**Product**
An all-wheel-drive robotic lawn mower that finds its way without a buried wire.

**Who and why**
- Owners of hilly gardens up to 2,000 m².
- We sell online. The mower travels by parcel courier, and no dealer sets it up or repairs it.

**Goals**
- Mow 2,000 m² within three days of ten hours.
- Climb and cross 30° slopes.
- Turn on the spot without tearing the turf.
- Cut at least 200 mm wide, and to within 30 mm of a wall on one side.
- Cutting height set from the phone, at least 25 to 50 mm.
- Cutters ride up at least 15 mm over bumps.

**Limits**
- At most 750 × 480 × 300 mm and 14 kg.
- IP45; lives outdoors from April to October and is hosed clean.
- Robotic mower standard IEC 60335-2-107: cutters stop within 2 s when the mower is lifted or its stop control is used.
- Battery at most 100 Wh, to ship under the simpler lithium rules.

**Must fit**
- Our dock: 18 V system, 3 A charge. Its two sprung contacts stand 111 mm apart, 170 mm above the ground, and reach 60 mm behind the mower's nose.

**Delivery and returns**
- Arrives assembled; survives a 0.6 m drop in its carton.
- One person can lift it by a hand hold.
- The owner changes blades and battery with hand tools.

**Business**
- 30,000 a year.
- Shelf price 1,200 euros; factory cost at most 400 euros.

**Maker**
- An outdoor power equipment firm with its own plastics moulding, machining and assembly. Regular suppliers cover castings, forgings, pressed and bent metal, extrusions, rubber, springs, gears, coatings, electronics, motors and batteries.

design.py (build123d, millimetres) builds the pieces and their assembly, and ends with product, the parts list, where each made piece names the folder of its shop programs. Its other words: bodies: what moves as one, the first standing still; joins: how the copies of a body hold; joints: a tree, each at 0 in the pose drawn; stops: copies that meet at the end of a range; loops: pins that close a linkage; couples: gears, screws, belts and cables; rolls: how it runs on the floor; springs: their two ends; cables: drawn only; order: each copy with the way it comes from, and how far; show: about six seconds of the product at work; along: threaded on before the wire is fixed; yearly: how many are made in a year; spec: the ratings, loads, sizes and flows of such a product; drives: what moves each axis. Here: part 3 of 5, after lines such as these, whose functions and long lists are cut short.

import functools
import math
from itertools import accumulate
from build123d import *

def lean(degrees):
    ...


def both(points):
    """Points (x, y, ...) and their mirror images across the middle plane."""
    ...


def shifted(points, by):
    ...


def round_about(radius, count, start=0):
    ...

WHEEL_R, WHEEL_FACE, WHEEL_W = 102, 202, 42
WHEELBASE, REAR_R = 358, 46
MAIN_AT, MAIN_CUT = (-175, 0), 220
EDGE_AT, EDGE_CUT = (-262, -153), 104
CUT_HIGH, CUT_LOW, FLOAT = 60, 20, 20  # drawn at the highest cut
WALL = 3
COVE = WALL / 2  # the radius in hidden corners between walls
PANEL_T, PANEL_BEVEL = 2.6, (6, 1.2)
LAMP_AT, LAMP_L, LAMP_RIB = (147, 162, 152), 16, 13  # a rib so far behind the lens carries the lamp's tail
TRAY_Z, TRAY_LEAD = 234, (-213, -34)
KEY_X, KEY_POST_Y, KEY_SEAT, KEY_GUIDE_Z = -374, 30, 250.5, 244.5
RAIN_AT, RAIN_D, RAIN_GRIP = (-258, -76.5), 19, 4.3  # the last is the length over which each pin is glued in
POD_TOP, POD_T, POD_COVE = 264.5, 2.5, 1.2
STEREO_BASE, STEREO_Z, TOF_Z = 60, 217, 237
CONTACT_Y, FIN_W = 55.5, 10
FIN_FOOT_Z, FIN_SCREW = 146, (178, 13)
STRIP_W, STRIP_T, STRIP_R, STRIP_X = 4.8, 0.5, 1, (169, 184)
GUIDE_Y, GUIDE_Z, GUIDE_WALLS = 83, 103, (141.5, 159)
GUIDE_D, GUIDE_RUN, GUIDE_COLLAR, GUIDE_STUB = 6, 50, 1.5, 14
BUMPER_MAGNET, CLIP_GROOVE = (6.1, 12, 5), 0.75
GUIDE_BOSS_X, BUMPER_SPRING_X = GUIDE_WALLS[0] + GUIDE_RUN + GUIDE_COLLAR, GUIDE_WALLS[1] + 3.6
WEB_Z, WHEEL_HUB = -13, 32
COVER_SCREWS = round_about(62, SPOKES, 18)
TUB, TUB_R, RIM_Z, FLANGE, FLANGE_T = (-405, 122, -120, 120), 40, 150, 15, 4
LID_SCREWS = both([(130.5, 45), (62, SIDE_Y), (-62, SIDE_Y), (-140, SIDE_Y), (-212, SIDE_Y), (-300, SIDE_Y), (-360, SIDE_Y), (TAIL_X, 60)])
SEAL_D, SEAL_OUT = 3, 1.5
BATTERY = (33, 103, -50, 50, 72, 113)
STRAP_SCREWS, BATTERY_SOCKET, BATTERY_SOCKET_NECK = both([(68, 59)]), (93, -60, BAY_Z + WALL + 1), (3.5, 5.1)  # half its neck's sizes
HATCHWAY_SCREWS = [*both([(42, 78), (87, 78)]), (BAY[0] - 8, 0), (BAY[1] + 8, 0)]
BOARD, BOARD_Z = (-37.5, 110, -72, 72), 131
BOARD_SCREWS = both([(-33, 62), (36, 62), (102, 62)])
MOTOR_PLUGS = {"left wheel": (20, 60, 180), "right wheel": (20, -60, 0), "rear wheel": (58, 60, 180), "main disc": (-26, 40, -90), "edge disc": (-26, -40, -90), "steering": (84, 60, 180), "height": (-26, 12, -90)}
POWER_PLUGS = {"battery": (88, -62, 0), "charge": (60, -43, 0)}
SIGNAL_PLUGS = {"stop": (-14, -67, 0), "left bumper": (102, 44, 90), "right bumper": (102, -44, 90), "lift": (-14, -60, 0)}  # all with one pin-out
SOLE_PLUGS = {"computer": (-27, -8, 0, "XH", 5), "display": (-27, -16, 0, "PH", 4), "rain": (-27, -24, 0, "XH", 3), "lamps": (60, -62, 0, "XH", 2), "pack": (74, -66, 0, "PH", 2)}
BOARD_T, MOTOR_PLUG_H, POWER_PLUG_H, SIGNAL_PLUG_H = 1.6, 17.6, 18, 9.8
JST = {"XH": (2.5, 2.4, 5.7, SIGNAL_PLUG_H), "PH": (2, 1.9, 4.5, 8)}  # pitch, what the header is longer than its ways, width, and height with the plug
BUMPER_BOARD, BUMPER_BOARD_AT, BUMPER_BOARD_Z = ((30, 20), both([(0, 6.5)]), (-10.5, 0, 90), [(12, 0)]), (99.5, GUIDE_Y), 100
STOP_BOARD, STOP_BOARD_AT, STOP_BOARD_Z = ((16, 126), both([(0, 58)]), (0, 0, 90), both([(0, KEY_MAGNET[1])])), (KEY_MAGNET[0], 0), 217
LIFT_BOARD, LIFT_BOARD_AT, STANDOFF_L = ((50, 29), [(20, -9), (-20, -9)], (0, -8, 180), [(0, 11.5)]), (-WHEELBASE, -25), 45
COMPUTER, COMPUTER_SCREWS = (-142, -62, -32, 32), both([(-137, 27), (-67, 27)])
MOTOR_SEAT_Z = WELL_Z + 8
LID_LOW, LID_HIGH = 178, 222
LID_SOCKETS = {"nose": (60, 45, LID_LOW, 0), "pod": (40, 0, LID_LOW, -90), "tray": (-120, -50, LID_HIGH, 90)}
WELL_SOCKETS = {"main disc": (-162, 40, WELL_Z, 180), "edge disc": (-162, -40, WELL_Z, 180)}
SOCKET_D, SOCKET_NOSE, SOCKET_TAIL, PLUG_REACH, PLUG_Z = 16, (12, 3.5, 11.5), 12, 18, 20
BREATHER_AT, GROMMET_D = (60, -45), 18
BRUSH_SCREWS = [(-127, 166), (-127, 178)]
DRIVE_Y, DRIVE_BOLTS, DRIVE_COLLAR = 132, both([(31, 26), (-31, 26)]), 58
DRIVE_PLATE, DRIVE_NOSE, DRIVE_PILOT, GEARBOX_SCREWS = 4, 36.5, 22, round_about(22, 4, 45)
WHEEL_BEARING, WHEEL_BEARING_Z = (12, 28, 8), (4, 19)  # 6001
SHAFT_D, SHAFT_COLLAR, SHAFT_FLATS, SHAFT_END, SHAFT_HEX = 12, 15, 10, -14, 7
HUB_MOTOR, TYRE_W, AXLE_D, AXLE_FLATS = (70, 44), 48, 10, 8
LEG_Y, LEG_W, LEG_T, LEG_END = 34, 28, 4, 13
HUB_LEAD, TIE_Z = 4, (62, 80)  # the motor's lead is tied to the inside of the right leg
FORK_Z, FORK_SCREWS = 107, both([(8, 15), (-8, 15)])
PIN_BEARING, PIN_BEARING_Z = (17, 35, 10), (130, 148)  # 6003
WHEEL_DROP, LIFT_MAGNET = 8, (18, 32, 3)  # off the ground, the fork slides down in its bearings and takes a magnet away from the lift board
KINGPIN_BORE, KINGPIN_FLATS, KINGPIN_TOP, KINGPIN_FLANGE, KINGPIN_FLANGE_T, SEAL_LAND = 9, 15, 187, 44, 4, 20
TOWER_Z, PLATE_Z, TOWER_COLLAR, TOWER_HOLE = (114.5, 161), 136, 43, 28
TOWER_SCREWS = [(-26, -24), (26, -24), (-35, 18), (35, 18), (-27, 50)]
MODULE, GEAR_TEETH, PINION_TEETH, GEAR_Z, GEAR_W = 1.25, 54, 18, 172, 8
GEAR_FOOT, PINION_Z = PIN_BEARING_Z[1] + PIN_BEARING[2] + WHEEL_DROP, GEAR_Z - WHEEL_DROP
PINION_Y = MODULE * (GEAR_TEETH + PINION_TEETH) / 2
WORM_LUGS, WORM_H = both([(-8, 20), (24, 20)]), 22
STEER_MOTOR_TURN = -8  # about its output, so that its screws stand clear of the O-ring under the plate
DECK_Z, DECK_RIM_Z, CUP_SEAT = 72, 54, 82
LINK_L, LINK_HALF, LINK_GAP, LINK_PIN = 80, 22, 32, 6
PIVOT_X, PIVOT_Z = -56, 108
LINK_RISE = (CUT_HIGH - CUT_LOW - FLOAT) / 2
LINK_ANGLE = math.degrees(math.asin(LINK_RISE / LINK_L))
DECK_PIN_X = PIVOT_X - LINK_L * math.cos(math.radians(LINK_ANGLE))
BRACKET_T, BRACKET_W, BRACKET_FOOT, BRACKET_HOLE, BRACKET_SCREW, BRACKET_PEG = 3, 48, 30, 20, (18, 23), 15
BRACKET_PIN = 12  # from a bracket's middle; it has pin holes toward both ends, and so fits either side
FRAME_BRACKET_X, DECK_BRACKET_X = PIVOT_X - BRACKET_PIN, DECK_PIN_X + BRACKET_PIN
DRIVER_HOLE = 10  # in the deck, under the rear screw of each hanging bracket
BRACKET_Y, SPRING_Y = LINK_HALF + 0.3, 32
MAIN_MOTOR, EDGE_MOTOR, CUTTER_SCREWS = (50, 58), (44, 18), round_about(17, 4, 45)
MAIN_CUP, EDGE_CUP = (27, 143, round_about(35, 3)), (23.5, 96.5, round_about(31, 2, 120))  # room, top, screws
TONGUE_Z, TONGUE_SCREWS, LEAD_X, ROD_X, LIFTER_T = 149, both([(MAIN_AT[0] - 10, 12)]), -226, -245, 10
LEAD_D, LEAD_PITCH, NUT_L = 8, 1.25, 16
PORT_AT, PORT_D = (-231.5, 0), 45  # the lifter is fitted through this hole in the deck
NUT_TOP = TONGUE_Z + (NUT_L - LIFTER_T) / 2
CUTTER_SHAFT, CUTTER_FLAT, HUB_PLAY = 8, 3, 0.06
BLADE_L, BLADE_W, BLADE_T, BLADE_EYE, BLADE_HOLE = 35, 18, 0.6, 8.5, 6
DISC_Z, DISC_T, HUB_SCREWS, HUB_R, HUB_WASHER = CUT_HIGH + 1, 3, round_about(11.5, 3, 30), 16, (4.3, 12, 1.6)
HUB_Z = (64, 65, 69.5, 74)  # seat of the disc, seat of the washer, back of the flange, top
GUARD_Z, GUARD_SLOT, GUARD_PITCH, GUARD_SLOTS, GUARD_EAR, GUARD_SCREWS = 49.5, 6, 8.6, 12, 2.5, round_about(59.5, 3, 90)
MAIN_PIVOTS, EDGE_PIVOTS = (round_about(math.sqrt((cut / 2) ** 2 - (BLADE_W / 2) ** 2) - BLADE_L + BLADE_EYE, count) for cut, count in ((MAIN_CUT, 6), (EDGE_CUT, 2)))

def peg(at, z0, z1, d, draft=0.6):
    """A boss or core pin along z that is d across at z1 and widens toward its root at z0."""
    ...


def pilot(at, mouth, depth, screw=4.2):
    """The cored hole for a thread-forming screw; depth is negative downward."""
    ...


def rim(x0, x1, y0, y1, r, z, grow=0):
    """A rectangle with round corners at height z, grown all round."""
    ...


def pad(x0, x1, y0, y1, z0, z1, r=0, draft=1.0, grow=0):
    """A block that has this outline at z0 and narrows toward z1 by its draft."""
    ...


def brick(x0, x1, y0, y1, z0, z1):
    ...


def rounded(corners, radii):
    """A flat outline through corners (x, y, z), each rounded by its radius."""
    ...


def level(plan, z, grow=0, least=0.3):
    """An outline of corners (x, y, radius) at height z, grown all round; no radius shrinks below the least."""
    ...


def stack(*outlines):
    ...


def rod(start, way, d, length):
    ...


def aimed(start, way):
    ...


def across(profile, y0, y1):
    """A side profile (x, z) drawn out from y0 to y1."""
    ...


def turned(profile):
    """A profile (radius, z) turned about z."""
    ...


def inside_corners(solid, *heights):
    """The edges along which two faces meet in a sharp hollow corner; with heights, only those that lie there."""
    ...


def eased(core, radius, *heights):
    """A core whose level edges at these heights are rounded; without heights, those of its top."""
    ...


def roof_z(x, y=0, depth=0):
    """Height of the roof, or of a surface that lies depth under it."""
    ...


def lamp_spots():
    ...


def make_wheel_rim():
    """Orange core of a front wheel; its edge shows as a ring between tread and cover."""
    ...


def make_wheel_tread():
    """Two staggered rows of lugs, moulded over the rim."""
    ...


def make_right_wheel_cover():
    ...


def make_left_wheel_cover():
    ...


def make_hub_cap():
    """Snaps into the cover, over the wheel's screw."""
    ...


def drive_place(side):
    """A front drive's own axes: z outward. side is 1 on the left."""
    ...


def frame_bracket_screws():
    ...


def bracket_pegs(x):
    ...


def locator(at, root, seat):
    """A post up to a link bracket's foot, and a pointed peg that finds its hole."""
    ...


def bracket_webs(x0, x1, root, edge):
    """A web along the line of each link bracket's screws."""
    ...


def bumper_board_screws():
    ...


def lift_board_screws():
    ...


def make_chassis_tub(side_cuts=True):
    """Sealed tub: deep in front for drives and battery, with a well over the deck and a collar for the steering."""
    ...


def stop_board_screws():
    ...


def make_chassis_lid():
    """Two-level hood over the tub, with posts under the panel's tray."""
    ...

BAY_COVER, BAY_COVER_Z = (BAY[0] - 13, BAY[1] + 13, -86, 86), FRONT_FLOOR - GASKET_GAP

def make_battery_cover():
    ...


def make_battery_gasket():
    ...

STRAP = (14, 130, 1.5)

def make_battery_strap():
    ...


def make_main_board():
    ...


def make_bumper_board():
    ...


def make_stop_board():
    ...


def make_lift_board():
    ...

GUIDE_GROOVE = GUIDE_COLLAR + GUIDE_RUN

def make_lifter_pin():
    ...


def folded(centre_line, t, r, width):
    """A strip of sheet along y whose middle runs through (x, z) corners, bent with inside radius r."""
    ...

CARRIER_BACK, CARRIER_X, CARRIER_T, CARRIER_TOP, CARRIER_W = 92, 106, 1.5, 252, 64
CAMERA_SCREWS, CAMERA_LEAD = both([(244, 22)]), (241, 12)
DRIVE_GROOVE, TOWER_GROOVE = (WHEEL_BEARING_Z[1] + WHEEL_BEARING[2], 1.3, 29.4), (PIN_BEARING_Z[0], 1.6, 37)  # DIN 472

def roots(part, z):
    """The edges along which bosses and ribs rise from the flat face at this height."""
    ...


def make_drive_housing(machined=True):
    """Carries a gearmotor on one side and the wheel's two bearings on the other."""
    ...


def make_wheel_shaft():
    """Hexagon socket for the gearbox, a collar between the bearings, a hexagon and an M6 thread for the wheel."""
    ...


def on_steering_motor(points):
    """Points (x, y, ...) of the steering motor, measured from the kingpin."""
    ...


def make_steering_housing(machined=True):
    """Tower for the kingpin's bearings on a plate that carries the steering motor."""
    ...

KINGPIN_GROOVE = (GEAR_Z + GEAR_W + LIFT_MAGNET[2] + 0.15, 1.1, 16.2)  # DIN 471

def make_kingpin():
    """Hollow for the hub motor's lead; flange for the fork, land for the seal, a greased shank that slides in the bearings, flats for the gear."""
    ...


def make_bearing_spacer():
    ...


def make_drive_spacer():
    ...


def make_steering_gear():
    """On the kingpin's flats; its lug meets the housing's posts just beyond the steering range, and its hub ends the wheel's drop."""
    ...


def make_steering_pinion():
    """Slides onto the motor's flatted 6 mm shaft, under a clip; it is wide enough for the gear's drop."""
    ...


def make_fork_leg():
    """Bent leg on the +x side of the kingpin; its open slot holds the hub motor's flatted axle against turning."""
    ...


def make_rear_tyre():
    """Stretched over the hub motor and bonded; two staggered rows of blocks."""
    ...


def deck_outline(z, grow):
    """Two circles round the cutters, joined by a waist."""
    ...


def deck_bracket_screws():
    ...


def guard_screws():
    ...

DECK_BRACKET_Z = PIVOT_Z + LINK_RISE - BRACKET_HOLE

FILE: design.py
def make_deck():
    """Shield over both discs, with a seat for each motor and its cup."""
    top, cups = DECK_Z + WALL, ((MAIN_AT, MAIN_CUP), (EDGE_AT, EDGE_CUP))
    heading = math.degrees(math.atan2(EDGE_AT[1] - MAIN_AT[1], EDGE_AT[0] - MAIN_AT[0]))
    with BuildPart() as deck:
        add(stack(deck_outline(DECK_RIM_Z, 0), deck_outline(top, -0.5)))
        add(eased(stack(deck_outline(DECK_RIM_Z, -2.5), deck_outline(DECK_Z, -4)), COVE), mode=Mode.SUBTRACT)
        add([peg(at, top - 1, CUP_SEAT, 2 * room + 5, 1) for at, (room, *_) in cups])
        add([peg(at, top - 1, DECK_BRACKET_Z, 8.2) for at in deck_bracket_screws()])
        add(bracket_webs(DECK_BRACKET_X - BRACKET_SCREW[0], DECK_BRACKET_X + BRACKET_SCREW[0], top - 1, DECK_BRACKET_Z - 1))
        fillet(inside_corners(deck.part, top), COVE)
        ribs = [pad(22, math.dist(MAIN_AT, EDGE_AT) - 20, y - 1.1, y + 1.1, top - 1, CUP_SEAT - 0.5).rotate(Axis.Z, heading) for y in (13, -13)]
        ribs += [pad(25, 108, -1.1, 1.1, top - 1, CUP_SEAT - 2).rotate(Axis.Z, turn) for turn in (0, 105, -75)]
        add([Pos(*MAIN_AT) * rib for rib in ribs])
        add([part for at in bracket_pegs(DECK_BRACKET_X) for part in locator(at, top - 1, DECK_BRACKET_Z)])
        add([peg(at, DECK_Z + 1, DECK_RIM_Z, 6.2) if math.dist(at, MAIN_AT) < math.dist(EDGE_AT, MAIN_AT) else peg(at, DECK_RIM_Z, DECK_RIM_Z + 11, 6.2) for at in guard_screws()])
        for at, (room, _, screws) in cups:
            add([peg(s, top - 1, CUP_SEAT, 6.2) for s in shifted(screws, at)])
            holes = [eased(peg(at, CUP_SEAT + 1, top, 2 * room - 0.3, 1), 1.2, top), rod((*at, DECK_Z - 1), (0, 0, 1), 16, 5), *(rod((*s, DECK_Z - 1), (0, 0, 1), 3.4, 5) for s in shifted(CUTTER_SCREWS, at))]
            holes += [Pos(*at) * pad(room - 3, room + 5, -5, 5, top, CUP_SEAT + 1, 0, -2).rotate(Axis.Z, turn) for turn in (145, 325)]  # air in, water out
            add([*holes, *(pilot(s, CUP_SEAT, -8.4, 2.9) for s in shifted(screws, at))], mode=Mode.SUBTRACT)
        add([pilot(at, DECK_BRACKET_Z, -22) for at in deck_bracket_screws()], mode=Mode.SUBTRACT)
        add([rod((x, y, DECK_Z - 1), (0, 0, 1), DRIVER_HOLE, 5) for x, y in frame_bracket_screws() if x < FRAME_BRACKET_X], mode=Mode.SUBTRACT)
        add([rod((*PORT_AT, DECK_Z - 1), (0, 0, 1), PORT_D, 5), *(pilot(at, DECK_RIM_Z, 8.5, 2.9) for at in guard_screws())], mode=Mode.SUBTRACT)
    return deck.part

def make_edge_guard():
    """Grid under the edge disc: grass stands up through its slots, fingers and toes stay out, and its sloping edge is a skid."""
    r, half = EDGE_CUT / 2 + 6, GUARD_SLOT / 2
    with BuildPart() as guard:
        with BuildSketch(Plane.XZ):
            Polygon((0, GUARD_Z), (r - 7, GUARD_Z), (r - 0.03, DECK_RIM_Z - 1.6), (r, DECK_RIM_Z), (0, DECK_RIM_Z), align=None)
        revolve(axis=Axis.Z)
        add([peg(at, DECK_RIM_Z, DECK_RIM_Z - GUARD_EAR, 8, 1) for at in GUARD_SCREWS])
        for k in range(GUARD_SLOTS):
            y = (k - (GUARD_SLOTS - 1) / 2) * GUARD_PITCH
            end = math.sqrt((r - 3.5) ** 2 - (abs(y) + half) ** 2)
            add([pad(x0, x1, y - half, y + half, GUARD_Z, DECK_RIM_Z, 1.5, 1) for x0, x1 in ((-end, -1.3), (1.3, end))], mode=Mode.SUBTRACT)
        add([rod((*at, GUARD_Z), (0, 0, 1), 3.3, 5) for at in GUARD_SCREWS], mode=Mode.SUBTRACT)
    return guard.part


def motor_cup(room, top, screws, vents):
    """Keeps clippings off a motor; its warm air leaves by the vents."""
    ears = [pad(room, math.hypot(x, y) + 4, -4, 4, CUP_SEAT, CUP_SEAT + 2.5, 2).rotate(Axis.Z, math.degrees(math.atan2(y, x))) for x, y in screws]
    taper = (top - CUP_SEAT) * lean(1)
    cup = turned([(room, CUP_SEAT), (room + 2.5, CUP_SEAT), (room + 2.5 - taper, top - 1.5), (room + 1 - taper, top), (0, top), (0, top - 2.5), (room - taper, top - 2.5)])
    cup = cup.fillet(1.2, inside_corners(cup))
    return cup.fuse(*(ear.cut(rod((0, 0, CUP_SEAT - 1), (0, 0, 1), 2 * room + 2, 5)) for ear in ears)).cut(
        *(rod((*at, CUP_SEAT - 1), (0, 0, 1), 3.3, 5) for at in screws), *(rod((*at, top - 3), (0, 0, 1), 8, 4) for at in vents))


MAIN_LEAD = (8, 0)


def make_main_motor_cup():
    top, posts = MAIN_CUP[1], shifted(TONGUE_SCREWS, (-MAIN_AT[0], 0))
    with BuildPart() as cup:
        add(motor_cup(*MAIN_CUP, [(-19, 0), *both([(3, 18)])]))
        add([peg(at, top - 1, z, 8.2) for at in posts for z in (TONGUE_Z, top - 7.5)])
        add([rod((*MAIN_LEAD, top - 4), (0, 0, 1), GROMMET_D, 5), *(pilot(at, TONGUE_Z, -12) for at in posts)], mode=Mode.SUBTRACT)
    return cup.part


def make_edge_motor_cup():
    with BuildPart() as cup:
        add(motor_cup(*EDGE_CUP, round_about(14, 4, 45)))
        add(Solid.extrude(Face(rounded([(-4.5, 15, CUP_SEAT - 1), (4.5, 15, CUP_SEAT - 1), (2.5, 15, CUP_SEAT + 5.5), (-2.5, 15, CUP_SEAT + 5.5)], [0, 0, 2.2, 2.2])), (0, 15, 0)).rotate(Axis.Z, -30), mode=Mode.SUBTRACT)
    return cup.part


TONGUE_T, TONGUE_SLOT = 2, 9  # half the slot, which clears the lifter's boss through all the deck's side play
TONGUE = [(-177, -19, 3), (-177, 19, 3), (-237, 15, 2), (-237, TONGUE_SLOT, 1), (-217.5, TONGUE_SLOT, 3), (-217.5, -TONGUE_SLOT, 3), (-237, -TONGUE_SLOT, 1), (-237, -15, 2)]


def make_lift_tongue():
    """Lies on the lifter, so that the deck can always rise from it."""
    with BuildPart() as tongue:
        with BuildSketch():
            add(Face(level(TONGUE, 0)))
            with Locations(*TONGUE_SCREWS):
                Circle(2.25, mode=Mode.SUBTRACT)
        extrude(amount=TONGUE_T, dir=(0, 0, 1))
    return tongue.part


def make_lifter(machined=True):
    """Nut on the lead screw; the guide pin keeps it from turning."""
    low = TONGUE_Z - LIFTER_T
    plan = [(LEAD_X + 10, -15, 3), (LEAD_X + 10, 15, 3), (LEAD_X - 10, 15, 3), (ROD_X - 6, 6, 4), (ROD_X - 6, -6, 4), (LEAD_X - 10, -15, 3)]
    with BuildPart() as lifter:
        add(stack(level(plan, low, -0.2), level(plan, TONGUE_Z)))
        add(stack(level(plan, low, -2.2), level(plan, TONGUE_Z - WALL, -2.4)), mode=Mode.SUBTRACT)
        add([*(peg((LEAD_X, 0), TONGUE_Z - 1, z, 13) for z in (NUT_TOP, NUT_TOP - NUT_L)), peg((ROD_X + 0.4, 0), TONGUE_Z - 1, low, 11)])
        add([peg((LEAD_X, 0), NUT_TOP - NUT_L, NUT_TOP, *((LEAD_D, 0) if machined else (6.2, 0.6))), peg((ROD_X, 0), low, TONGUE_Z, GUIDE_D + 0.2, 0.6)], mode=Mode.SUBTRACT)
        add([peg((LEAD_X, 0), NUT_TOP, NUT_TOP - 1.5, 5.9, 45), peg((ROD_X, 0), TONGUE_Z, TONGUE_Z - 1, GUIDE_D - 0.2, 45)], mode=Mode.SUBTRACT)  # lead-ins
    return lifter.part


def make_deck_link(machined=True):
    """Ribbed link, pins along z, from the chassis's pin at the origin to the deck's on -x."""
    ends = [(0, 0), (-LINK_L, 0)]
    with BuildPart() as link:
        for z in (LINK_HALF, -LINK_HALF):
            add([peg(at, 0, z, 11.4) for at in ends] + [pad(4 - LINK_L, -4, -1.6, 1.6, 0, z * 0.8, 0, 1), pad(4 - LINK_L, -4, -4.5, 4.5, 0, math.copysign(1.4, z), 0, 2)])
        add([peg(at, z, 0, *((LINK_PIN + 0.1, 0) if machined else (LINK_PIN - 1, 0.6))) for at in ends for z in (LINK_HALF, -LINK_HALF)], mode=Mode.SUBTRACT)
    return link.part


BRACKET_H = BRACKET_HOLE + LINK_GAP + 8
BRACKET_PIN_HOLES = both([(BRACKET_HOLE + gap, BRACKET_PIN) for gap in (0, LINK_GAP)])


def make_link_bracket():
    """Angle with its foot on z = 0 toward +x; two hang in the well, two stand on the deck."""
    with BuildPart() as bracket:
        add(folded([(BRACKET_FOOT, BRACKET_T / 2), (BRACKET_T / 2, BRACKET_T / 2), (BRACKET_T / 2, BRACKET_H)], BRACKET_T, BRACKET_T, BRACKET_W))
        chamfer(bracket.edges().filter_by(Axis.X).group_by(Axis.Z)[-1], 5)
        holes = [rod((-1, y, z), (1, 0, 0), LINK_PIN + 0.15, BRACKET_T + 2) for z, y in BRACKET_PIN_HOLES]
        add(holes + [rod((x, y, -1), (0, 0, 1), 4.5, BRACKET_T + 2) for x, y in [*both([BRACKET_SCREW[::-1]]), (BRACKET_PEG, 0)]], mode=Mode.SUBTRACT)
    return bracket.part


LINK_GRIP = 2 * (BRACKET_Y + BRACKET_T) + 0.2
LINK_PIN_GROOVES, LINK_PIN_END = [(5, LINK_GRIP, CLIP_GROOVE), (4.8, LINK_GRIP / 2 + SPRING_Y - 0.7, 1.4)], LINK_GRIP / 2 + SPRING_Y + 3


def make_link_pin():
    """Head under z = 0; a groove for the clip, and one for the relief spring's hook."""
    r, end = LINK_PIN / 2, LINK_PIN_END
    with BuildPart() as pin:
        with BuildSketch(Plane.XZ):
            grooves = [p for root, z, w in LINK_PIN_GROOVES for p in ((r, z), (root / 2, z), (root / 2, z + w), (r, z + w))]
            Polygon((0, -2), (r + 1.6, -2), (r + 2, -1.6), (r + 2, 0), (r, 0), *grooves, (r, end - 0.6), (r - 0.6, end), (0, end), align=None)
        revolve(axis=Axis.Z)
    return pin.part


def cutter_flat(play, z0, z1):
    """The cutter motors' shaft with its flat."""
    return rod((0, 0, z0), (0, 0, 1), CUTTER_SHAFT + play, z1 - z0).cut(brick(CUTTER_FLAT + play / 2, 6, -5, 5, z0 - 1, z1 + 1))


def make_disc_hub(machined=True):
    """Flange with three threads and a recess for the washer, and a neck that runs in the deck's hole as a labyrinth."""
    (seat, low, back, top), recess = HUB_Z, HUB_WASHER[1] / 2 + 0.2
    with BuildPart() as hub:
        with BuildSketch(Plane.XZ):
            Polygon((0, low), (recess, low), (recess + 0.1, seat), (HUB_R, seat), (HUB_R - 0.2, back), (7.3, back), (7.1, top), (0, top), align=None)
        revolve(axis=Axis.Z)
        fillet(roots(hub, back), 1)
        if machined:
            add([cutter_flat(HUB_PLAY, low, top), *(rod((*at, seat), (0, 0, 1), 3, back - seat) for at in HUB_SCREWS)], mode=Mode.SUBTRACT)
        else:
            add(peg((-0.5, 0), top, low, 5.8, 2.6), mode=Mode.SUBTRACT)
    return hub.part


COUNTERSINK = (6.72, 1.86)  # ISO 10642, M3


def cutter_disc(pivots, edge):
    """A disc with a raised rim, a ring that centres it on the hub, and a boss for each blade's insert. Nothing stands out of its underside, so that the blades swing all round."""
    r, top, bore, (head, deep) = math.hypot(*pivots[0]) + edge, DISC_Z + DISC_T, HUB_WASHER[1] / 2 + 0.5, COUNTERSINK
    ring = [(HUB_R + 2.3, top), (HUB_R + 2.2, top + 2), (HUB_R + 0.2, top + 2), (HUB_R + 0.1, top)]
    disc = turned([(bore, DISC_Z), (r, DISC_Z), (r - 0.2, top + 3), (r - 2.2, top + 3), (r - 2.4, top), *ring, (bore, top)]).fuse(*(peg(at, top - 1, top + 4, 9.6, 1) for at in pivots))
    sunk = turned([(0, DISC_Z), (head / 2, DISC_Z), (1.7, DISC_Z + deep - 0.2), (1.7, top), (0, top)])
    return disc.cut(*(rod((*at, DISC_Z), (0, 0, 1), 5, 8) for at in pivots), *(Pos(*at) * sunk for at in HUB_SCREWS))


def make_main_disc():
    with BuildPart() as disc:
        add(cutter_disc(MAIN_PIVOTS, 11))
        with PolarLocations(0, len(MAIN_PIVOTS)):
            add(pad(HUB_R + 1, math.hypot(*MAIN_PIVOTS[0]) - 3.5, -1, 1, DISC_Z + 1, DISC_Z + DISC_T + 3.5))
    return disc.part


def make_edge_disc():
    with BuildPart() as disc:
        add(cutter_disc(EDGE_PIVOTS, 10))
    return disc.part


BLADE_BEVEL = 18


def make_blade():
    """Razor blade, ground on both long sides; it swings on the hole at the origin."""
    run = BLADE_T / lean(BLADE_BEVEL)
    with BuildPart() as blade:
        with BuildSketch(Plane.YZ.offset(-BLADE_EYE)):
            Polygon((-BLADE_W / 2, 0), (BLADE_W / 2, 0), (BLADE_W / 2 - run, BLADE_T), (run - BLADE_W / 2, BLADE_T), align=None)
        extrude(amount=BLADE_L)
        with Locations((0, 0, BLADE_T), (BLADE_L - 2 * BLADE_EYE, 0, BLADE_T)):
            Hole(BLADE_HOLE / 2)
    return blade.part


# ================================================================ standard parts, units and springs
def revolved(profile):
    with BuildPart() as part:
        with BuildSketch(Plane.XZ):
            Polygon(*profile, align=None)
        revolve(axis=Axis.Z)
    return part.part


def make_ring(bore, outside, height):
    return revolved([(bore / 2, 0), (outside / 2, 0), (outside / 2, height), (bore / 2, height)])


def make_tapping_screw(d, length):
    head, high = 0.95 * d, 0.83 * d
    with BuildPart() as screw:
        add(turned([(0, -length), (0.1 * d, -length), (d / 2, 0.8 * d - length), (d / 2, 0), (head, 0), (head, 0.55 * high), (0.62 * d, high), (0, high)]))
        with BuildSketch(Plane.XY.offset(high)):
            RegularPolygon(0.4 * d, 6)
        extrude(amount=-0.55 * high, mode=Mode.SUBTRACT)
    return screw.part


def make_button_screw(d, length):
    """ISO 7380."""
    head, high = {3: 2.85, 4: 3.8, 6: 5.25}[d], 0.55 * d
    with BuildPart() as screw:
        add(turned([(0, -length), (0.4 * d, -length), (d / 2, 0.12 * d - length), (d / 2, 0), (head, 0), (head, 0.15 * high), (0.8 * head, 0.6 * high), (0.42 * d, high), (0, high)]))
        with BuildSketch(Plane.XY.offset(high)):
            RegularPolygon(0.32 * d, 6, major_radius=False)
        extrude(amount=-0.6 * high, mode=Mode.SUBTRACT)
    return screw.part


def make_countersunk_screw(length):
    """ISO 10642, M3."""
    head, deep = COUNTERSINK
    with BuildPart() as screw:
        add(turned([(0, -length), (1.2, -length), (1.5, 0.3 - length), (1.5, -deep), (head / 2, 0), (0, 0)]))
        with BuildSketch():
            RegularPolygon(1, 6, major_radius=False)
        extrude(amount=-1.1, mode=Mode.SUBTRACT)
    return screw.part


def make_standoff():
    """M3, with a stud below z = 0 and a thread in its top."""
    with BuildPart() as standoff:
        with BuildSketch():
            RegularPolygon(2.75, 6, major_radius=False)
        extrude(amount=STANDOFF_L)
        add(rod((0, 0, 0), (0, 0, -1), 3, 6))
        add(rod((0, 0, STANDOFF_L), (0, 0, -1), 3, 7), mode=Mode.SUBTRACT)
    return standoff.part


BLADE_PLAY = 0.4


def make_blade_screw():
    """M4 with a 5 mm shoulder that bears on the insert at z = 0."""
    neck = BLADE_T + BLADE_PLAY
    with BuildPart() as screw:
        add(turned([(0, -6), (2, -6), (2, 0), (2.5, 0), (2.5, neck), (5, neck), (5, neck + 0.8), (3, neck + 2.4), (0, neck + 2.4)]))
        add(brick(-6, 6, -0.5, 0.5, neck + 1.2, neck + 3), mode=Mode.SUBTRACT)
    return screw.part


def make_insert():
    return revolved([(2, 0), (2.5, 0), (2.5, -6), (2, -6)])


def make_nut(d, flats, height, collar=0):
    """A lock nut has a collar with its nylon ring."""
    with BuildPart() as nut:
        with BuildSketch():
            RegularPolygon(flats / 2, 6, major_radius=False)
        extrude(amount=height)
        if collar:
            add(peg((0, 0), height, height + collar, 0.8 * flats, 20))
        add(rod((0, 0, 0), (0, 0, 1), d, height + collar), mode=Mode.SUBTRACT)
    return nut.part


def make_clip(bore, outside, thickness, gap):
    """E-clip or circlip, open toward +x."""
    with BuildPart() as clip:
        add(make_ring(bore, outside, thickness))
        add(brick(0, outside, -gap / 2, gap / 2, 0, thickness), mode=Mode.SUBTRACT)
    return clip.part


def make_shaft_seal(bore, outside, height):
    r, big = bore / 2, outside / 2
    return revolved([(r, 1), (r + 1.2, 1), (r + 1.6, height - 1.5), (big - 1.3, height - 1.5), (big - 1.3, 0), (big, 0), (big, height), (r + 0.6, height), (r, height / 2)])


def make_o_ring(bore, cord):
    with BuildPart() as ring:
        Torus((bore + cord) / 2, cord / 2)
    return ring.part


def make_lid_seal():
    path = rim(*TUB, TUB_R, RIM_Z - 0.26 * SEAL_D, SEAL_OUT)
    with BuildPart() as seal:
        with BuildSketch(Plane(path @ 0, z_dir=path % 0)):
            Circle(SEAL_D / 2)
        sweep(path=path)
    return seal.part


def make_slug(d, length):
    """Magnet or plain pin."""
    return revolved([(0, 0), (d / 2 - 0.15, 0), (d / 2, 0.2), (d / 2, length - 0.2), (d / 2 - 0.15, length), (0, length)])


def make_grommet(wall, cable):
    """The wall's outer face is z = 0."""
    r = GROMMET_D / 2
    return revolved([(cable / 2 + 1, 1.5), (r + 1.5, 1.5), (r + 1.5, 0), (r, 0), (r, -wall), (r + 1.2, -wall), (r, -wall - 1.8), (cable / 2, -wall - 1.8), (cable / 2, -1)])


def make_blanking_plug():
    """Closes the deck's port from below; the deck's underside is z = 0."""
    r = PORT_D / 2
    return revolved([(0, -1.5), (r + 2, -1.5), (r + 2, 0), (r, 0), (r, WALL), (r + 1.2, WALL), (r - 0.4, WALL + 1.8), (r - 1.8, WALL + 1.8), (r - 1.8, 0), (0, 0)])


LEAD_PLUG, COUPLER = (7.5, 12, 5, 4), (8.5, 40)  # across and long; the plug's nose likewise


def make_lead_plug():
    """Sealed plug on the harness; its nose, below z = 0, is pushed into a unit's socket."""
    d, length, nose, deep = LEAD_PLUG
    return revolved([(0, -deep), (nose / 2 - 0.3, -deep), (nose / 2, 0.3 - deep), (nose / 2, 0), (d / 2, 0), (d / 2, length - 4), (2.3, length), (0, length)])


def lead_socket(at, inward):
    return rod(at, inward, LEAD_PLUG[2], LEAD_PLUG[3] + 0.3)


def make_coupler():
    """The hub motor's own plug, slim enough for the kingpin's bore, in the harness's socket."""
    d, length = COUPLER
    return revolved([(0, 0), (2.8, 0), (d / 2, 7), (d / 2, length - 7), (2.8, length), (0, length)])


def make_cable_tie():
    """Round the right fork leg and the lead on its inner face."""
    x, outer, inner, lead_y = LEG_W / 2, -LEG_Y - LEG_T, -LEG_Y, HUB_LEAD - LEG_Y + 0.4
    loop = [(x, outer, 0), (x, inner, 0), (2, lead_y, 0), (-2, lead_y, 0), (-x, inner, 0), (-x, outer, 0)]
    with BuildPart() as tie:
        with BuildSketch():
            add(Face(level([(u, v, 0.1) for u, v, _ in loop], 0, 1)))
            with Locations((x + 2.5, (outer + inner) / 2)):
                Rectangle(4, 4.5)
            add(Face(level(loop, 0)), mode=Mode.SUBTRACT)
        extrude(amount=2.5, dir=(0, 0, 1))
    return tie.part


RECEPTACLE, PIN_TERMINAL = (5, 7), (4.5, 4.5)  # how far each is pushed on, and its length beyond that


def make_receptacle():
    """For a 4.8 x 0.5 tab (DIN 46244), whose end is z = 0; the tab spreads its springs by 0.1."""
    grip, tail = RECEPTACLE
    with BuildPart() as receptacle:
        add([pad(-1.2, 1.2, -3, 3, -1.5, grip, 0.8, 0), rod((0, 0, -1), (0, 0, -1), 2.4, tail - 1)])
        add(brick(0.05 - STRIP_T / 2, STRIP_T / 2 - 0.05, -STRIP_W / 2, STRIP_W / 2, 0, grip), mode=Mode.SUBTRACT)
    return receptacle.part


def make_pin_terminal():
    """For a 2.5 mm pin, whose end is z = 0."""
    grip, tail = PIN_TERMINAL
    return revolved([(0, -tail), (1.1, -tail), (1.9, -1), (1.9, grip), (1.25, grip), (1.25, 0), (0, 0)])


def make_socket():
    """Panel socket with an M16 x 1.5 shank and an M12 x 1 nose; its flange bears on z = 0 and holds an O-ring."""
    r, (nose, flange, top) = SOCKET_D / 2, SOCKET_NOSE
    return revolved([(0, -SOCKET_TAIL), (6.5, -SOCKET_TAIL), (6.5, -10), (r - 0.6, -10), (r, -9.4), (r, 1.15), (r + 2, 1.15), (r + 2, 0), (r + 3, 0), (r + 3, flange), (nose / 2, flange), (nose / 2, top), (0, top)])


def make_socket_plug():
    """Angled plug, moulded onto its lead, which leaves along +x."""
    nose, flange, top = SOCKET_NOSE
    with BuildPart() as plug:
        add(turned([(nose / 2, flange + 0.5), (8, flange + 0.5), (8, 13), (6.5, 14), (6.5, PLUG_Z + 5), (5, PLUG_Z + 6.5), (0, PLUG_Z + 6.5), (0, top), (nose / 2, top)]))
        add(rod((0, 0, PLUG_Z), (1, 0, 0), 9.6, PLUG_REACH))
    return plug.part


def make_cable_bush():
    """Seals the hub motor's lead in the kingpin's bore."""
    r = KINGPIN_BORE / 2
    return revolved([(2.05, 1.5), (r + 1.5, 1.5), (r + 1.5, 0), (r + 0.45, 0), (r + 0.45, -7), (r - 0.6, -8), (2.05, -8)])


def make_breather():
    return revolved([(0, 4), (7.5, 4), (8.5, 3), (8.5, 0), (6.4, 0), (6.4, -WALL), (6.8, -WALL), (5.6, -WALL - 2.5), (4.5, -WALL - 2.5), (4.5, 1), (0, 1)])


def make_wheel_motor():
    """Brushless motor and three planetary stages, with a round flange and a pilot."""
    with BuildPart() as motor:
        add(turned([(0, -97), (18, -97), (20, -95), (20, -52), (21, -52), (21, -6), (26, -6), (26, 0), (10.95, 0), (10.95, 2), (4.6, 2), (4.6, -12), (0, -12)]))
        add([rod((*at, -6), (0, 0, 1), 3, 6) for at in GEARBOX_SCREWS], mode=Mode.SUBTRACT)
    return motor.part


def make_wheel_motor_output():
    with BuildPart() as output:
        add(rod((0, 0, -11.9), (0, 0, 1), 9, 14.7))
        with BuildSketch():
            RegularPolygon(SHAFT_HEX / 2, 6, major_radius=False)
        extrude(amount=12)
    return output.part


def make_worm_motor(down):
    """Worm gearmotor on four lugs; its output leaves through the base (down) or the top."""
    with BuildPart() as motor:
        add([pad(-13, 31, -15, 15, 0, WORM_H, 3, 0), rod((30, 0, WORM_H / 2), (1, 0, 0), 21, 34), *(pad(x - 4, x + 4, -24, 24, 0, 2.5, 2, 0) for x in {x for x, _ in WORM_LUGS})])
        add([rod((0, 0, -1 if down else WORM_H - 12), (0, 0, 1), 8.2, 13), *(rod((*at, 0), (0, 0, 1), 3.3, 3) for at in WORM_LUGS)], mode=Mode.SUBTRACT)
    return motor.part


PINION_CLIP_Z = GEAR_Z + GEAR_W + 0.1


def make_steering_motor_output():
    foot = PLATE_Z + 4 + WORM_H
    with BuildPart() as output:
        add([rod((0, 0, foot - 11.9), (0, 0, 1), 8, PINION_Z - foot + 11.9), rod((0, 0, foot), (0, 0, 1), 6, PINION_CLIP_Z + 2.5 - foot)])
        add([brick(-4, 4, 2.5, 4, PINION_Z, PINION_CLIP_Z + 3), turned([(2.5, PINION_CLIP_Z), (4, PINION_CLIP_Z), (4, PINION_CLIP_Z + 0.75), (2.5, PINION_CLIP_Z + 0.75)])], mode=Mode.SUBTRACT)
    return output.part


LEAD_END = NUT_TOP - NUT_L + CUT_LOW - CUT_HIGH - 1


def make_lead_screw():
    return revolved([(0, LEAD_END), (LEAD_D / 2 - 0.7, LEAD_END), (LEAD_D / 2, LEAD_END + 0.7), (LEAD_D / 2, MOTOR_SEAT_Z + 11.9), (0, MOTOR_SEAT_Z + 11.9)])


AXLE_HALF = LEG_Y + LEG_T + 13


def make_hub_motor_axle():
    """Stator and hollow axle of the geared hub motor, with flats for the fork."""
    half = HUB_MOTOR[1] / 2
    with BuildPart() as axle:
        add(turned([(2.5, -AXLE_HALF), (AXLE_D / 2, -AXLE_HALF), (AXLE_D / 2, -LEG_Y), (7.5, -LEG_Y), (7.5, 4.1 - half), (28, 4.1 - half), (28, half - 4.1), (7.5, half - 4.1), (7.5, LEG_Y), (AXLE_D / 2, LEG_Y), (AXLE_D / 2, AXLE_HALF), (2.5, AXLE_HALF)]))
        add([brick(side * AXLE_FLATS / 2, side * 6, -6, 6, end * LEG_Y, end * AXLE_HALF) for side in (1, -1) for end in (1, -1)], mode=Mode.SUBTRACT)
    return axle.part


def make_hub_motor_shell():
    r, half = HUB_MOTOR[0] / 2, HUB_MOTOR[1] / 2
    return revolved([(7.55, -half - 2), (13, -half - 2), (15, -half), (r - 1, -half), (r, 1 - half), (r, half - 1), (r - 1, half), (15, half), (13, half + 2), (7.55, half + 2), (7.55, half - 4), (30, half - 4), (30, 4 - half), (7.55, 4 - half)])


def make_cutter_motor(d, length):
    """Brushless, with two 608 bearings; its face is z = 0."""
    with BuildPart() as motor:
        add(turned([(5.1, 0), (d / 2, 0), (d / 2, length - 2), (d / 2 - 2, length), (0, length), (0, length - 3), (11, length - 3), (11, 3), (5.1, 3)]))
        add([rod((*at, 0), (0, 0, 1), 3, 7) for at in CUTTER_SCREWS], mode=Mode.SUBTRACT)
    return motor.part


def make_cutter_rotor(length):
    face = DECK_Z + WALL
    low, shoulder = HUB_Z[1] + 0.3 - face, HUB_Z[-1] - face
    with BuildPart() as rotor:
        add([turned([(0, shoulder), (5, shoulder), (5, 3.1), (10.9, 3.1), (10.9, length - 3.1), (0, length - 3.1)]), cutter_flat(0, low, shoulder)])
        add(rod((0, 0, low), (0, 0, 1), 4, 11), mode=Mode.SUBTRACT)
    return rotor.part


def make_block(x0, x1, y0, y1, z0, z1, r):
    """A bought unit that is a plain block: battery, its foam pad, the antenna."""
    with BuildPart() as block:
        add(pad(x0, x1, y0, y1, z0, z1, r, 0))
    return block.part


def make_plug(length, width, height, latch):
    """A board header with its keyed plug in it."""
    with BuildPart() as plug:
        add([brick(-length / 2, length / 2, -width / 2, width / 2, 0, 0.6 * height), brick(0.8 - length / 2, length / 2 - 0.8, 0.5 - width / 2, width / 2 - 0.5, 1, height)])
        add(brick(-1.7, 1.7, 0, width / 2 + latch, 0.4 * height, 0.9 * height))
    return plug.part


def make_jst_plug(series, ways):
    pitch, more, width, height = JST[series]
    return make_plug(ways * pitch + more, width, height, 0.4)


def make_battery_socket():
    """Snaps into the bay's roof from above, by two spring ears; the pack's plug is in it. Its top is z = 0."""
    (x, y), under = BATTERY_SOCKET_NECK, -1 - WALL
    with BuildPart() as socket:
        add([brick(-x - 1.5, x + 1.5, -y - 1, y + 1, -1, 0), brick(-x, x, -y, y, under + 0.3, 0), brick(1 - x, x - 1, -y, y, -12, 0), brick(1.4 - x, x - 1.4, 0.6 - y, y - 0.6, -POWER_PLUG_H, 0)])
        add([across([(way * u, z) for u, z in ((x - 1.1, -12), (x - 0.3, -12), (x + 0.6, under - 0.05), (x - 0.1, under - 0.05), (x - 0.9, -11), (x - 1.1, -11))], -2, 2) for way in (1, -1)])
    return socket.part


def make_computer():
    """Vision computer on its carrier, under a finned heat spreader."""
    x0, x1, y0, y1 = COMPUTER
    with BuildPart() as computer:
        add([pad(*COMPUTER, MOTOR_SEAT_Z, MOTOR_SEAT_Z + 1.6, 3, 0), brick(x0 + 10, x1 - 10, y0 + 2, y1 - 2, MOTOR_SEAT_Z + 1, MOTOR_SEAT_Z + 8)])
        add([brick(x0 + 10, x1 - 10, y - 1, y + 1, MOTOR_SEAT_Z + 7, MOTOR_SEAT_Z + 19) for y in range(y0 + 4, y1 - 2, 7)] + [brick(x1 - 9, x1, -20, 20, MOTOR_SEAT_Z + 1, MOTOR_SEAT_Z + 9)])
        add([rod((*at, MOTOR_SEAT_Z), (0, 0, 1), 3.2, 2) for at in COMPUTER_SCREWS], mode=Mode.SUBTRACT)
    return computer.part


DISPLAY = (-334, -236, -38, 38)
DISPLAY_LEAD = (DISPLAY[1], -28, TRAY_Z + 4)


def make_display():
    x0, x1, _, half = DISPLAY
    with BuildPart() as display:
        add([pad(*DISPLAY, TRAY_Z, TRAY_Z + 8, 5, 0), *(rod((x0 + 16, y, TRAY_Z + 7), (0, 0, 1), 13, 2) for y in (-27, -9, 9, 27))])
        add([pad(x0 + 36, x1 - 8, 6 - half, half - 6, TRAY_Z + 7.4, TRAY_Z + 9, 1, 0), lead_socket(DISPLAY_LEAD, (-1, 0, 0))], mode=Mode.SUBTRACT)
    return display.part


CAMERA_X = (CARRIER_X + CARRIER_T, 117, 121)
STEREO_D, DEPTH_D, EMITTER_Y = 15, 9, 13
DEPTH_FACE = Plane((125.1, 0, TOF_Z), x_dir=(0, 1, 0), z_dir=(1, 0, -lean(9)))  # parallel to the pane
DEPTH_HEAD, DEPTH_SEAL = (-6.5, EMITTER_Y + 6.5, -6.5, 6.5), (3, 8)  # the seal's thickness and holes


def make_camera():
    """Stereo pair, and above it the time-of-flight camera and its emitter, on a head that reaches up to the pane."""
    back, face, front = CAMERA_X
    with BuildPart() as camera:
        add([brick(back, face, -44, 44, STEREO_Z - 3, 250), *(rod((back + 5, side * STEREO_BASE / 2, STEREO_Z), (1, 0, 0), STEREO_D + 1.5, front - back - 5) for side in (1, -1))])
        add([DEPTH_FACE.location * part for part in (pad(*DEPTH_HEAD, -12, 0, 2, 0), rod((EMITTER_Y, 0, 0), (0, 0, 1), 5, 0.8))])
        add([*(rod((back, y, z), (1, 0, 0), 3, 7) for z, y in CAMERA_SCREWS), lead_socket((back, 0, CAMERA_LEAD[0]), (1, 0, 0))], mode=Mode.SUBTRACT)
    return camera.part


def make_depth_seal():
    """Black foam, squeezed against the pane, so that the emitter's light can't come back from it into the lens."""
    with BuildPart() as seal:
        with BuildSketch():
            add(Face(rim(*DEPTH_HEAD, 2, 0)))
            with Locations((0, 0), (EMITTER_Y, 0)):
                Circle(DEPTH_SEAL[1] / 2, mode=Mode.SUBTRACT)
        extrude(amount=DEPTH_SEAL[0])
    return seal.part


def make_camera_lens(d):
    return revolved([(0, 0), (d / 2 - 2, 0), (d / 2 - 2, 0.4), (d / 4, 1), (0, 1.2)])


def make_headlamp():
    return revolved([(0, 0), (2.5, 0), (3.95, -1.5), (3.95, -LAMP_L), (LEAD_PLUG[2] / 2, -LAMP_L), (LEAD_PLUG[2] / 2, LEAD_PLUG[3] + 0.3 - LAMP_L), (0, LEAD_PLUG[3] + 0.3 - LAMP_L)])


def make_wheel_brush():
    """Three rows of tufts in a curved holder, just clear of the lugs; y = 0 is its middle."""
    at = lambda r, degrees: (r * math.cos(math.radians(degrees)), WHEEL_R + r * math.sin(math.radians(degrees)))
    (x, near), (_, far) = BRUSH_SCREWS
    with BuildPart() as brush:
        add([across([at(113.5, 172), at(113.5, 159), at(113.5, 145), at(119, 145), at(119, 159), at(119, 172)], -12, 12), brick(x - 6, -104, -12, 12, RIM_Z, RIM_Z + 3)])
        add([rod((at(114, a)[0], y, at(114, a)[1]), (-at(1, a)[0], 0, WHEEL_R - at(1, a)[1]), 4.5, 11.5) for a in (149, 159, 169) for y in (-8, 0, 8)])
        add([rod((x, side * (far - near) / 2, RIM_Z), (0, 0, 1), 3.3, 3) for side in (1, -1)], mode=Mode.SUBTRACT)
    return brush.part


KEY_SPRING = dict(wire=0.7, outer=11.8, active_coils=5, free_length=25, fitted_length=KEY_SEAT - TRAY_Z)
BUMPER_SPRING = dict(wire=1.1, outer=8.8, active_coils=10, free_length=32, fitted_length=round(GUIDE_WALLS[0] + GUIDE_RUN - BUMPER_SPRING_X, 1))
RELIEF_ENDS = (Vector(PIVOT_X, -SPRING_Y, PIVOT_Z + LINK_GAP), Vector(DECK_PIN_X, -SPRING_Y, PIVOT_Z + LINK_RISE))  # on the right, where the edge cutter makes the deck heavy
RELIEF_SPRING = dict(wire=1, outer=9, active_coils=44, free_length=60, fitted_length=round((RELIEF_ENDS[1] - RELIEF_ENDS[0]).length - LINK_PIN, 1))


def coil(wire, outer, fitted_length, **_):
    return make_ring(outer - 2 * wire, outer, fitted_length)


def make_key_spring():
    return coil(**KEY_SPRING)


def make_bumper_spring():
    return coil(**BUMPER_SPRING)


def make_relief_spring():
    return coil(**RELIEF_SPRING)


# ================================================================ assembly
def up(at, z, turn=0):
    return Location((at[0], at[1], z), (0, 0, turn))


def down(at, z):
    return Location((at[0], at[1], z), (180, 0, 0))


SIDES = (1, -1)  # left, right
HERE, FORWARD = Location(), Rot(0, 90, 0)
KINGPIN, PINION_AT = (-WHEELBASE, 0), (-WHEELBASE, PINION_Y)
DRIVES = [drive_place(side) for side in SIDES]
WHEELS = [Location((0, side * WHEEL_FACE, WHEEL_R), (-90 * side, 0, 90 + 90 * side)) for side in SIDES]
REAR_AXLE = Location((-WHEELBASE, 0, REAR_R), (-90, 0, 0))
CUTTERS, MOTOR_FACE = (MAIN_AT, EDGE_AT), DECK_Z + WALL
BLADES = [(at[0] + x, at[1] + y, math.degrees(math.atan2(y, x))) for at, pivots in zip(CUTTERS, (MAIN_PIVOTS, EDGE_PIVOTS)) for x, y in pivots]
LINK_PINS = [(x, z + gap) for x, z in ((PIVOT_X, PIVOT_Z), (DECK_PIN_X, PIVOT_Z + LINK_RISE)) for gap in (0, LINK_GAP)]
GUIDES = [Pos(GUIDE_BOSS_X, side * GUIDE_Y, GUIDE_Z) * Rot(0, -90, 0) for side in SIDES]
LIFTER_GUIDE = down((ROD_X, 0), TONGUE_Z + GUIDE_COLLAR)
FRAME_BRACKET_Z = PIVOT_Z + LINK_GAP + BRACKET_HOLE
FIN_SCREWS = [(FIN_SCREW[0], side * CONTACT_Y + dy) for side in SIDES for dy in (FIN_SCREW[1], -FIN_SCREW[1])]
KEY_POSTS, TRAY_UNDER = both([(KEY_X, KEY_POST_Y)]), TRAY_Z - PANEL_T
STANDOFF_TOP, BOARD_TOP = PLATE_Z + 4 + STANDOFF_L, BOARD_Z + BOARD_T
SENSOR_BOARDS = [*(up(at, BUMPER_BOARD_Z) for at in both([BUMPER_BOARD_AT])), up(STOP_BOARD_AT, STOP_BOARD_Z - BOARD_T), up(LIFT_BOARD_AT, STANDOFF_TOP)]
SENSOR_PLUGS = [place * (down(plug, 0) * Rot(0, 0, plug[2]) if layout is STOP_BOARD else up(plug, BOARD_T, plug[2]))
                for place, layout in zip(SENSOR_BOARDS, (BUMPER_BOARD, BUMPER_BOARD, STOP_BOARD, LIFT_BOARD)) for plug in [layout[2]]]
COUPLER_AT = (-262, 88, 165)
SOCKETS = {**{name: down(at, at[2]) * Rot(0, 0, at[3]) for name, at in WELL_SOCKETS.items()}, **{name: up(at, *at[2:]) for name, at in LID_SOCKETS.items()}}
ANTENNA, RAIN_PIN_Z = (-6, 44, -25, 25, POD_TOP - 7.3, POD_TOP - 1.3), round(roof_z(*RAIN_AT)) - 13


def lead_plugs():
    """On both headlamps, the display and the camera."""
    return [*(aimed(at - Vector(3 + LAMP_L, 0, 0), (-1, 0, 0)) for at in lamp_spots()), aimed(DISPLAY_LEAD, (1, 0, 0)), aimed((CAMERA_X[0], 0, CAMERA_LEAD[0]), (-1, 0, 0))]


if __name__ == "__main__":
    large, small = make_tapping_screw(4.2, 13), make_tapping_screw(2.9, 9.5)
    m3x6, m3x8, m4x8 = make_button_screw(3, 6), make_button_screw(3, 8), make_button_screw(4, 8)
    e_clip, magnet = make_clip(5, 11, 0.7, 4.2), make_slug(6, 3)
    longer, bracket, link, worm_lugs = make_tapping_screw(4.2, 16), make_link_bracket(), make_deck_link(), 2.5
    copies = lambda piece, places: [place * piece for place in places]
    on_drives = lambda *places: [drive * place for drive in DRIVES for place in places]
    on_board = lambda plugs: [up(at, BOARD_TOP, at[2]) for at in plugs.values()]
    sole = dict(zip(SOLE_PLUGS, on_board(SOLE_PLUGS)))
    assembly = Compound(children=[
        HERE * make_chassis_tub(),  # Chassis tub-1
        HERE * make_lid_seal(),  # Lid seal-1
        HERE * make_chassis_lid(),  # Chassis lid-1
        *copies(large, [up(at, RIM_Z + WALL) for at in LID_SCREWS]),  # Lid screw
        *copies(make_socket(), SOCKETS.values()),  # Socket
        *copies(make_o_ring(SOCKET_D, 1.5), [place * Pos(0, 0, 0.4) for place in SOCKETS.values()]),  # Socket O-ring
        *copies(make_nut(SOCKET_D, 20, 4), [place * down((0, 0), -WALL) for place in SOCKETS.values()]),  # Socket nut
        *copies(make_socket_plug(), SOCKETS.values()),  # Socket plug
        up(BREATHER_AT, LID_LOW) * make_breather(),  # Breather-1
        HERE * make_block(*BATTERY, 6),  # Battery-1
        HERE * make_block(BATTERY[0] + 7, BATTERY[1] - 7, -34, 34, BATTERY[5], BATTERY[5] + 3, 2),  # Battery pad-1
        Pos(*BATTERY_SOCKET) * make_battery_socket(),  # Battery socket-1
        up((STRAP_SCREWS[0][0], 0), BATTERY[4] - STRAP[2]) * make_battery_strap(),  # Battery strap-1
        *copies(large, [down(at, BATTERY[4] - STRAP[2]) for at in STRAP_SCREWS]),  # Strap screw

        up((0, 0), BAY_COVER_Z) * make_battery_gasket(),  # Battery gasket-1
        HERE * make_battery_cover(),  # Battery cover-1
        *copies(longer, [down(at, BAY_COVER_Z - WALL) for at in HATCHWAY_SCREWS]),  # Battery cover screw
        up((0, 0), BOARD_Z) * make_main_board(),  # Main board-1
        *copies(small, [up(at, BOARD_TOP) for at in BOARD_SCREWS]),  # Board screw
        *copies(make_plug(15.6, 7.4, MOTOR_PLUG_H, 1.4), on_board(MOTOR_PLUGS)),  # Motor plug
        *copies(make_plug(10.2, 5.2, POWER_PLUG_H, 0.3), on_board(POWER_PLUGS)),  # Power plug
        *copies(make_jst_plug("XH", 4), SENSOR_PLUGS + on_board(SIGNAL_PLUGS)),  # Signal plug
        sole["computer"] * make_jst_plug(*SOLE_PLUGS["computer"][3:]),  # Computer plug-1
        sole["display"] * make_jst_plug(*SOLE_PLUGS["display"][3:]),  # Display plug-1
        sole["rain"] * make_jst_plug(*SOLE_PLUGS["rain"][3:]),  # Rain plug-1
        sole["lamps"] * make_jst_plug(*SOLE_PLUGS["lamps"][3:]),  # Lamps plug-1
        sole["pack"] * make_jst_plug(*SOLE_PLUGS["pack"][3:]),  # Pack plug-1
        *copies(make_bumper_board(), SENSOR_BOARDS[:2]),  # Bumper board
        SENSOR_BOARDS[2] * make_stop_board(),  # Stop board-1
        *copies(small, [*(up(at, BUMPER_BOARD_Z + BOARD_T) for at in bumper_board_screws()), *(down(at, STOP_BOARD_Z - BOARD_T) for at in stop_board_screws())]),  # Sensor board screw
        HERE * make_computer(),  # Computer-1
        *copies(small, [up(at, MOTOR_SEAT_Z + 1.6) for at in COMPUTER_SCREWS]),  # Computer screw
        *copies(make_drive_housing(), DRIVES),  # Drive housing
        *copies(make_o_ring(60, 2), on_drives(Pos(0, 0, 0.5))),  # Drive O-ring
        *copies(large, on_drives(*(up(at, DRIVE_PLATE) for at in DRIVE_BOLTS))),  # Drive screw
        *copies(make_wheel_motor(), DRIVES),  # Wheel motor
        *copies(make_wheel_motor_output(), DRIVES),  # Wheel motor output
        *copies(m3x8, on_drives(*(up(at, DRIVE_PLATE) for at in GEARBOX_SCREWS))),  # Gearbox screw
        *copies(make_o_ring(5, 1), on_drives(*(up(at, 0.25) for at in GEARBOX_SCREWS))),  # Gearbox O-ring
        *copies(make_wheel_shaft(), DRIVES),  # Wheel shaft
        *copies(make_ring(17.3, *WHEEL_BEARING[1:]), on_drives(*(Pos(0, 0, z) for z in WHEEL_BEARING_Z))),  # Wheel bearing outer
        *copies(make_ring(WHEEL_BEARING[0], 17.1, WHEEL_BEARING[2]), on_drives(*(Pos(0, 0, z) for z in WHEEL_BEARING_Z))),  # Wheel bearing inner
        *copies(make_drive_spacer(), on_drives(Pos(0, 0, WHEEL_BEARING_Z[0] + WHEEL_BEARING[2]))),  # Drive spacer
        *copies(make_clip(24, DRIVE_GROOVE[2], 1.2, 6), on_drives(Pos(0, 0, DRIVE_GROOVE[0] + 0.05))),  # Drive circlip
        *copies(make_shaft_seal(*WHEEL_BEARING[:2], 7), on_drives(Pos(0, 0, DRIVE_NOSE - 7.5))),  # Wheel shaft seal
        *copies(make_wheel_rim(), WHEELS),  # Wheel rim
        *copies(make_wheel_tread(), WHEELS),  # Wheel tread
        WHEELS[0] * make_left_wheel_cover(),  # Left wheel cover-1
        WHEELS[1] * make_right_wheel_cover(),  # Right wheel cover-1
        *copies(small, [wheel * down(at, WEB_Z - WALL) for wheel in WHEELS for at in COVER_SCREWS]),  # Wheel cover screw
        *copies(make_ring(6.4, 12, 1.6), [wheel * Pos(0, 0, SHAFT_END + WALL) for wheel in WHEELS]),  # Wheel washer
        *copies(make_button_screw(6, 16), [wheel * Pos(0, 0, SHAFT_END + WALL + 1.6) for wheel in WHEELS]),  # Wheel screw
        *copies(make_hub_cap(), WHEELS),  # Hub cap
        *copies(make_wheel_brush(), [Pos(0, side * (BRUSH_SCREWS[0][1] + BRUSH_SCREWS[1][1]) / 2, 0) for side in SIDES]),  # Wheel brush
        *copies(small, [up(at, RIM_Z + 3) for at in both(BRUSH_SCREWS)]),  # Brush screw
        up(KINGPIN, 0) * make_steering_housing(),  # Steering housing-1
        up(KINGPIN, PLATE_Z + 0.5) * make_o_ring(46, 2),  # Steering O-ring-1
        *copies(make_tapping_screw(4.2, 19), [up(at, PLATE_Z + 4) for at in shifted(TOWER_SCREWS, KINGPIN)]),  # Steering housing screw
        *copies(make_ring(23, *PIN_BEARING[1:]), [up(KINGPIN, z) for z in PIN_BEARING_Z]),  # Kingpin bearing outer
        *copies(make_ring(PIN_BEARING[0], 22.8, PIN_BEARING[2]), [up(KINGPIN, z) for z in PIN_BEARING_Z]),  # Kingpin bearing inner
        up(KINGPIN, PIN_BEARING_Z[0] + PIN_BEARING[2]) * make_bearing_spacer(),  # Bearing spacer-1
        down(KINGPIN, TOWER_GROOVE[0] - 0.05) * make_clip(30.5, TOWER_GROOVE[2], 1.5, 7),  # Steering circlip-1
        down(KINGPIN, TOWER_Z[0] + 6.5) * make_shaft_seal(SEAL_LAND, PIN_BEARING[1], 6),  # Kingpin seal-1
        up(KINGPIN, 0) * make_kingpin(),  # Kingpin-1
        up(KINGPIN, 0) * make_steering_gear(),  # Steering gear-1
        up(KINGPIN, GEAR_Z + GEAR_W) * make_ring(*LIFT_MAGNET),  # Lift magnet-1
        up(KINGPIN, KINGPIN_GROOVE[0] + 0.05, 90) * make_clip(KINGPIN_GROOVE[2], 21, 1, 3),  # Kingpin circlip-1
        up(KINGPIN, KINGPIN_TOP) * make_cable_bush(),  # Kingpin grommet-1
        *copies(make_standoff(), [up(at, PLATE_Z + 4) for at in lift_board_screws()]),  # Standoff
        SENSOR_BOARDS[3] * make_lift_board(),  # Lift board-1
        *copies(m3x6, [up(at, STANDOFF_TOP + BOARD_T) for at in lift_board_screws()]),  # Lift board screw
        up(PINION_AT, PLATE_Z + 4, STEER_MOTOR_TURN) * make_worm_motor(False),  # Steering motor-1
        up(PINION_AT, 0) * make_steering_motor_output(),  # Steering motor output-1
        up(PINION_AT, 0) * make_steering_pinion(),  # Steering pinion-1
        up(PINION_AT, PINION_CLIP_Z, 90) * e_clip,  # Pinion clip-1
        *copies(m3x6, [up(at, PLATE_Z + 4 + worm_lugs) for at in shifted(on_steering_motor(WORM_LUGS), KINGPIN)]),  # Steering motor screw
        *copies(make_fork_leg(), [up(KINGPIN, 0, 90 * side) for side in SIDES]),  # Fork leg
        *copies(m4x8, [up(at, FORK_Z + KINGPIN_FLANGE_T) for at in shifted(FORK_SCREWS, KINGPIN)]),  # Fork screw
        REAR_AXLE * make_hub_motor_axle(),  # Hub motor axle-1
        REAR_AXLE * make_hub_motor_shell(),  # Hub motor shell-1
        REAR_AXLE * make_rear_tyre(),  # Rear tyre-1
        *copies(make_nut(AXLE_D, 16, 8.4, 3), [Location((-WHEELBASE, side * (LEG_Y + LEG_T), REAR_R), (-90 * side, 0, 0)) for side in SIDES]),  # Axle nut
        *copies(make_cable_tie(), [up(KINGPIN, z) for z in TIE_Z]),  # Cable tie
        Pos(*COUPLER_AT) * FORWARD * make_coupler(),  # Hub lead coupler-1
        up((LEAD_X, 0), MOTOR_SEAT_Z) * make_worm_motor(True),  # Height motor-1
        up((LEAD_X, 0), 0) * make_lead_screw(),  # Lead screw-1
        *copies(small, [up(at, MOTOR_SEAT_Z + worm_lugs) for at in shifted(WORM_LUGS, (LEAD_X, 0))]),  # Height motor screw
        down((LEAD_X, 0), MOTOR_SEAT_Z - 1) * make_shaft_seal(LEAD_D, 16, 4),  # Lead screw seal-1
        HERE * make_lifter(),  # Lifter-1
        LIFTER_GUIDE * make_lifter_pin(),  # Lifter pin-1
        LIFTER_GUIDE * Pos(0, 0, GUIDE_GROOVE) * make_ring(5, 12, 0.7),  # Lifter clip-1
        *copies(bracket, [*(up((FRAME_BRACKET_X, side * BRACKET_Y), FRAME_BRACKET_Z, 90 * side) * Rot(180, 0, 0) for side in SIDES), *(up((DECK_BRACKET_X, side * BRACKET_Y), DECK_BRACKET_Z, 90 * side) for side in SIDES)]),  # Link bracket
        *copies(longer, [*(down(at, FRAME_BRACKET_Z - BRACKET_T) for at in frame_bracket_screws()), *(up(at, DECK_BRACKET_Z + BRACKET_T) for at in deck_bracket_screws())]),  # Bracket screw
        *copies(link, [Location((x, 0, z), (0, LINK_ANGLE, 0)) * Rot(90, 0, 0) for x, z in LINK_PINS[:2]]),  # Deck link
        *copies(make_link_pin(), [Location((x, BRACKET_Y + BRACKET_T, z), (90, 0, 0)) for x, z in LINK_PINS]),  # Link pin
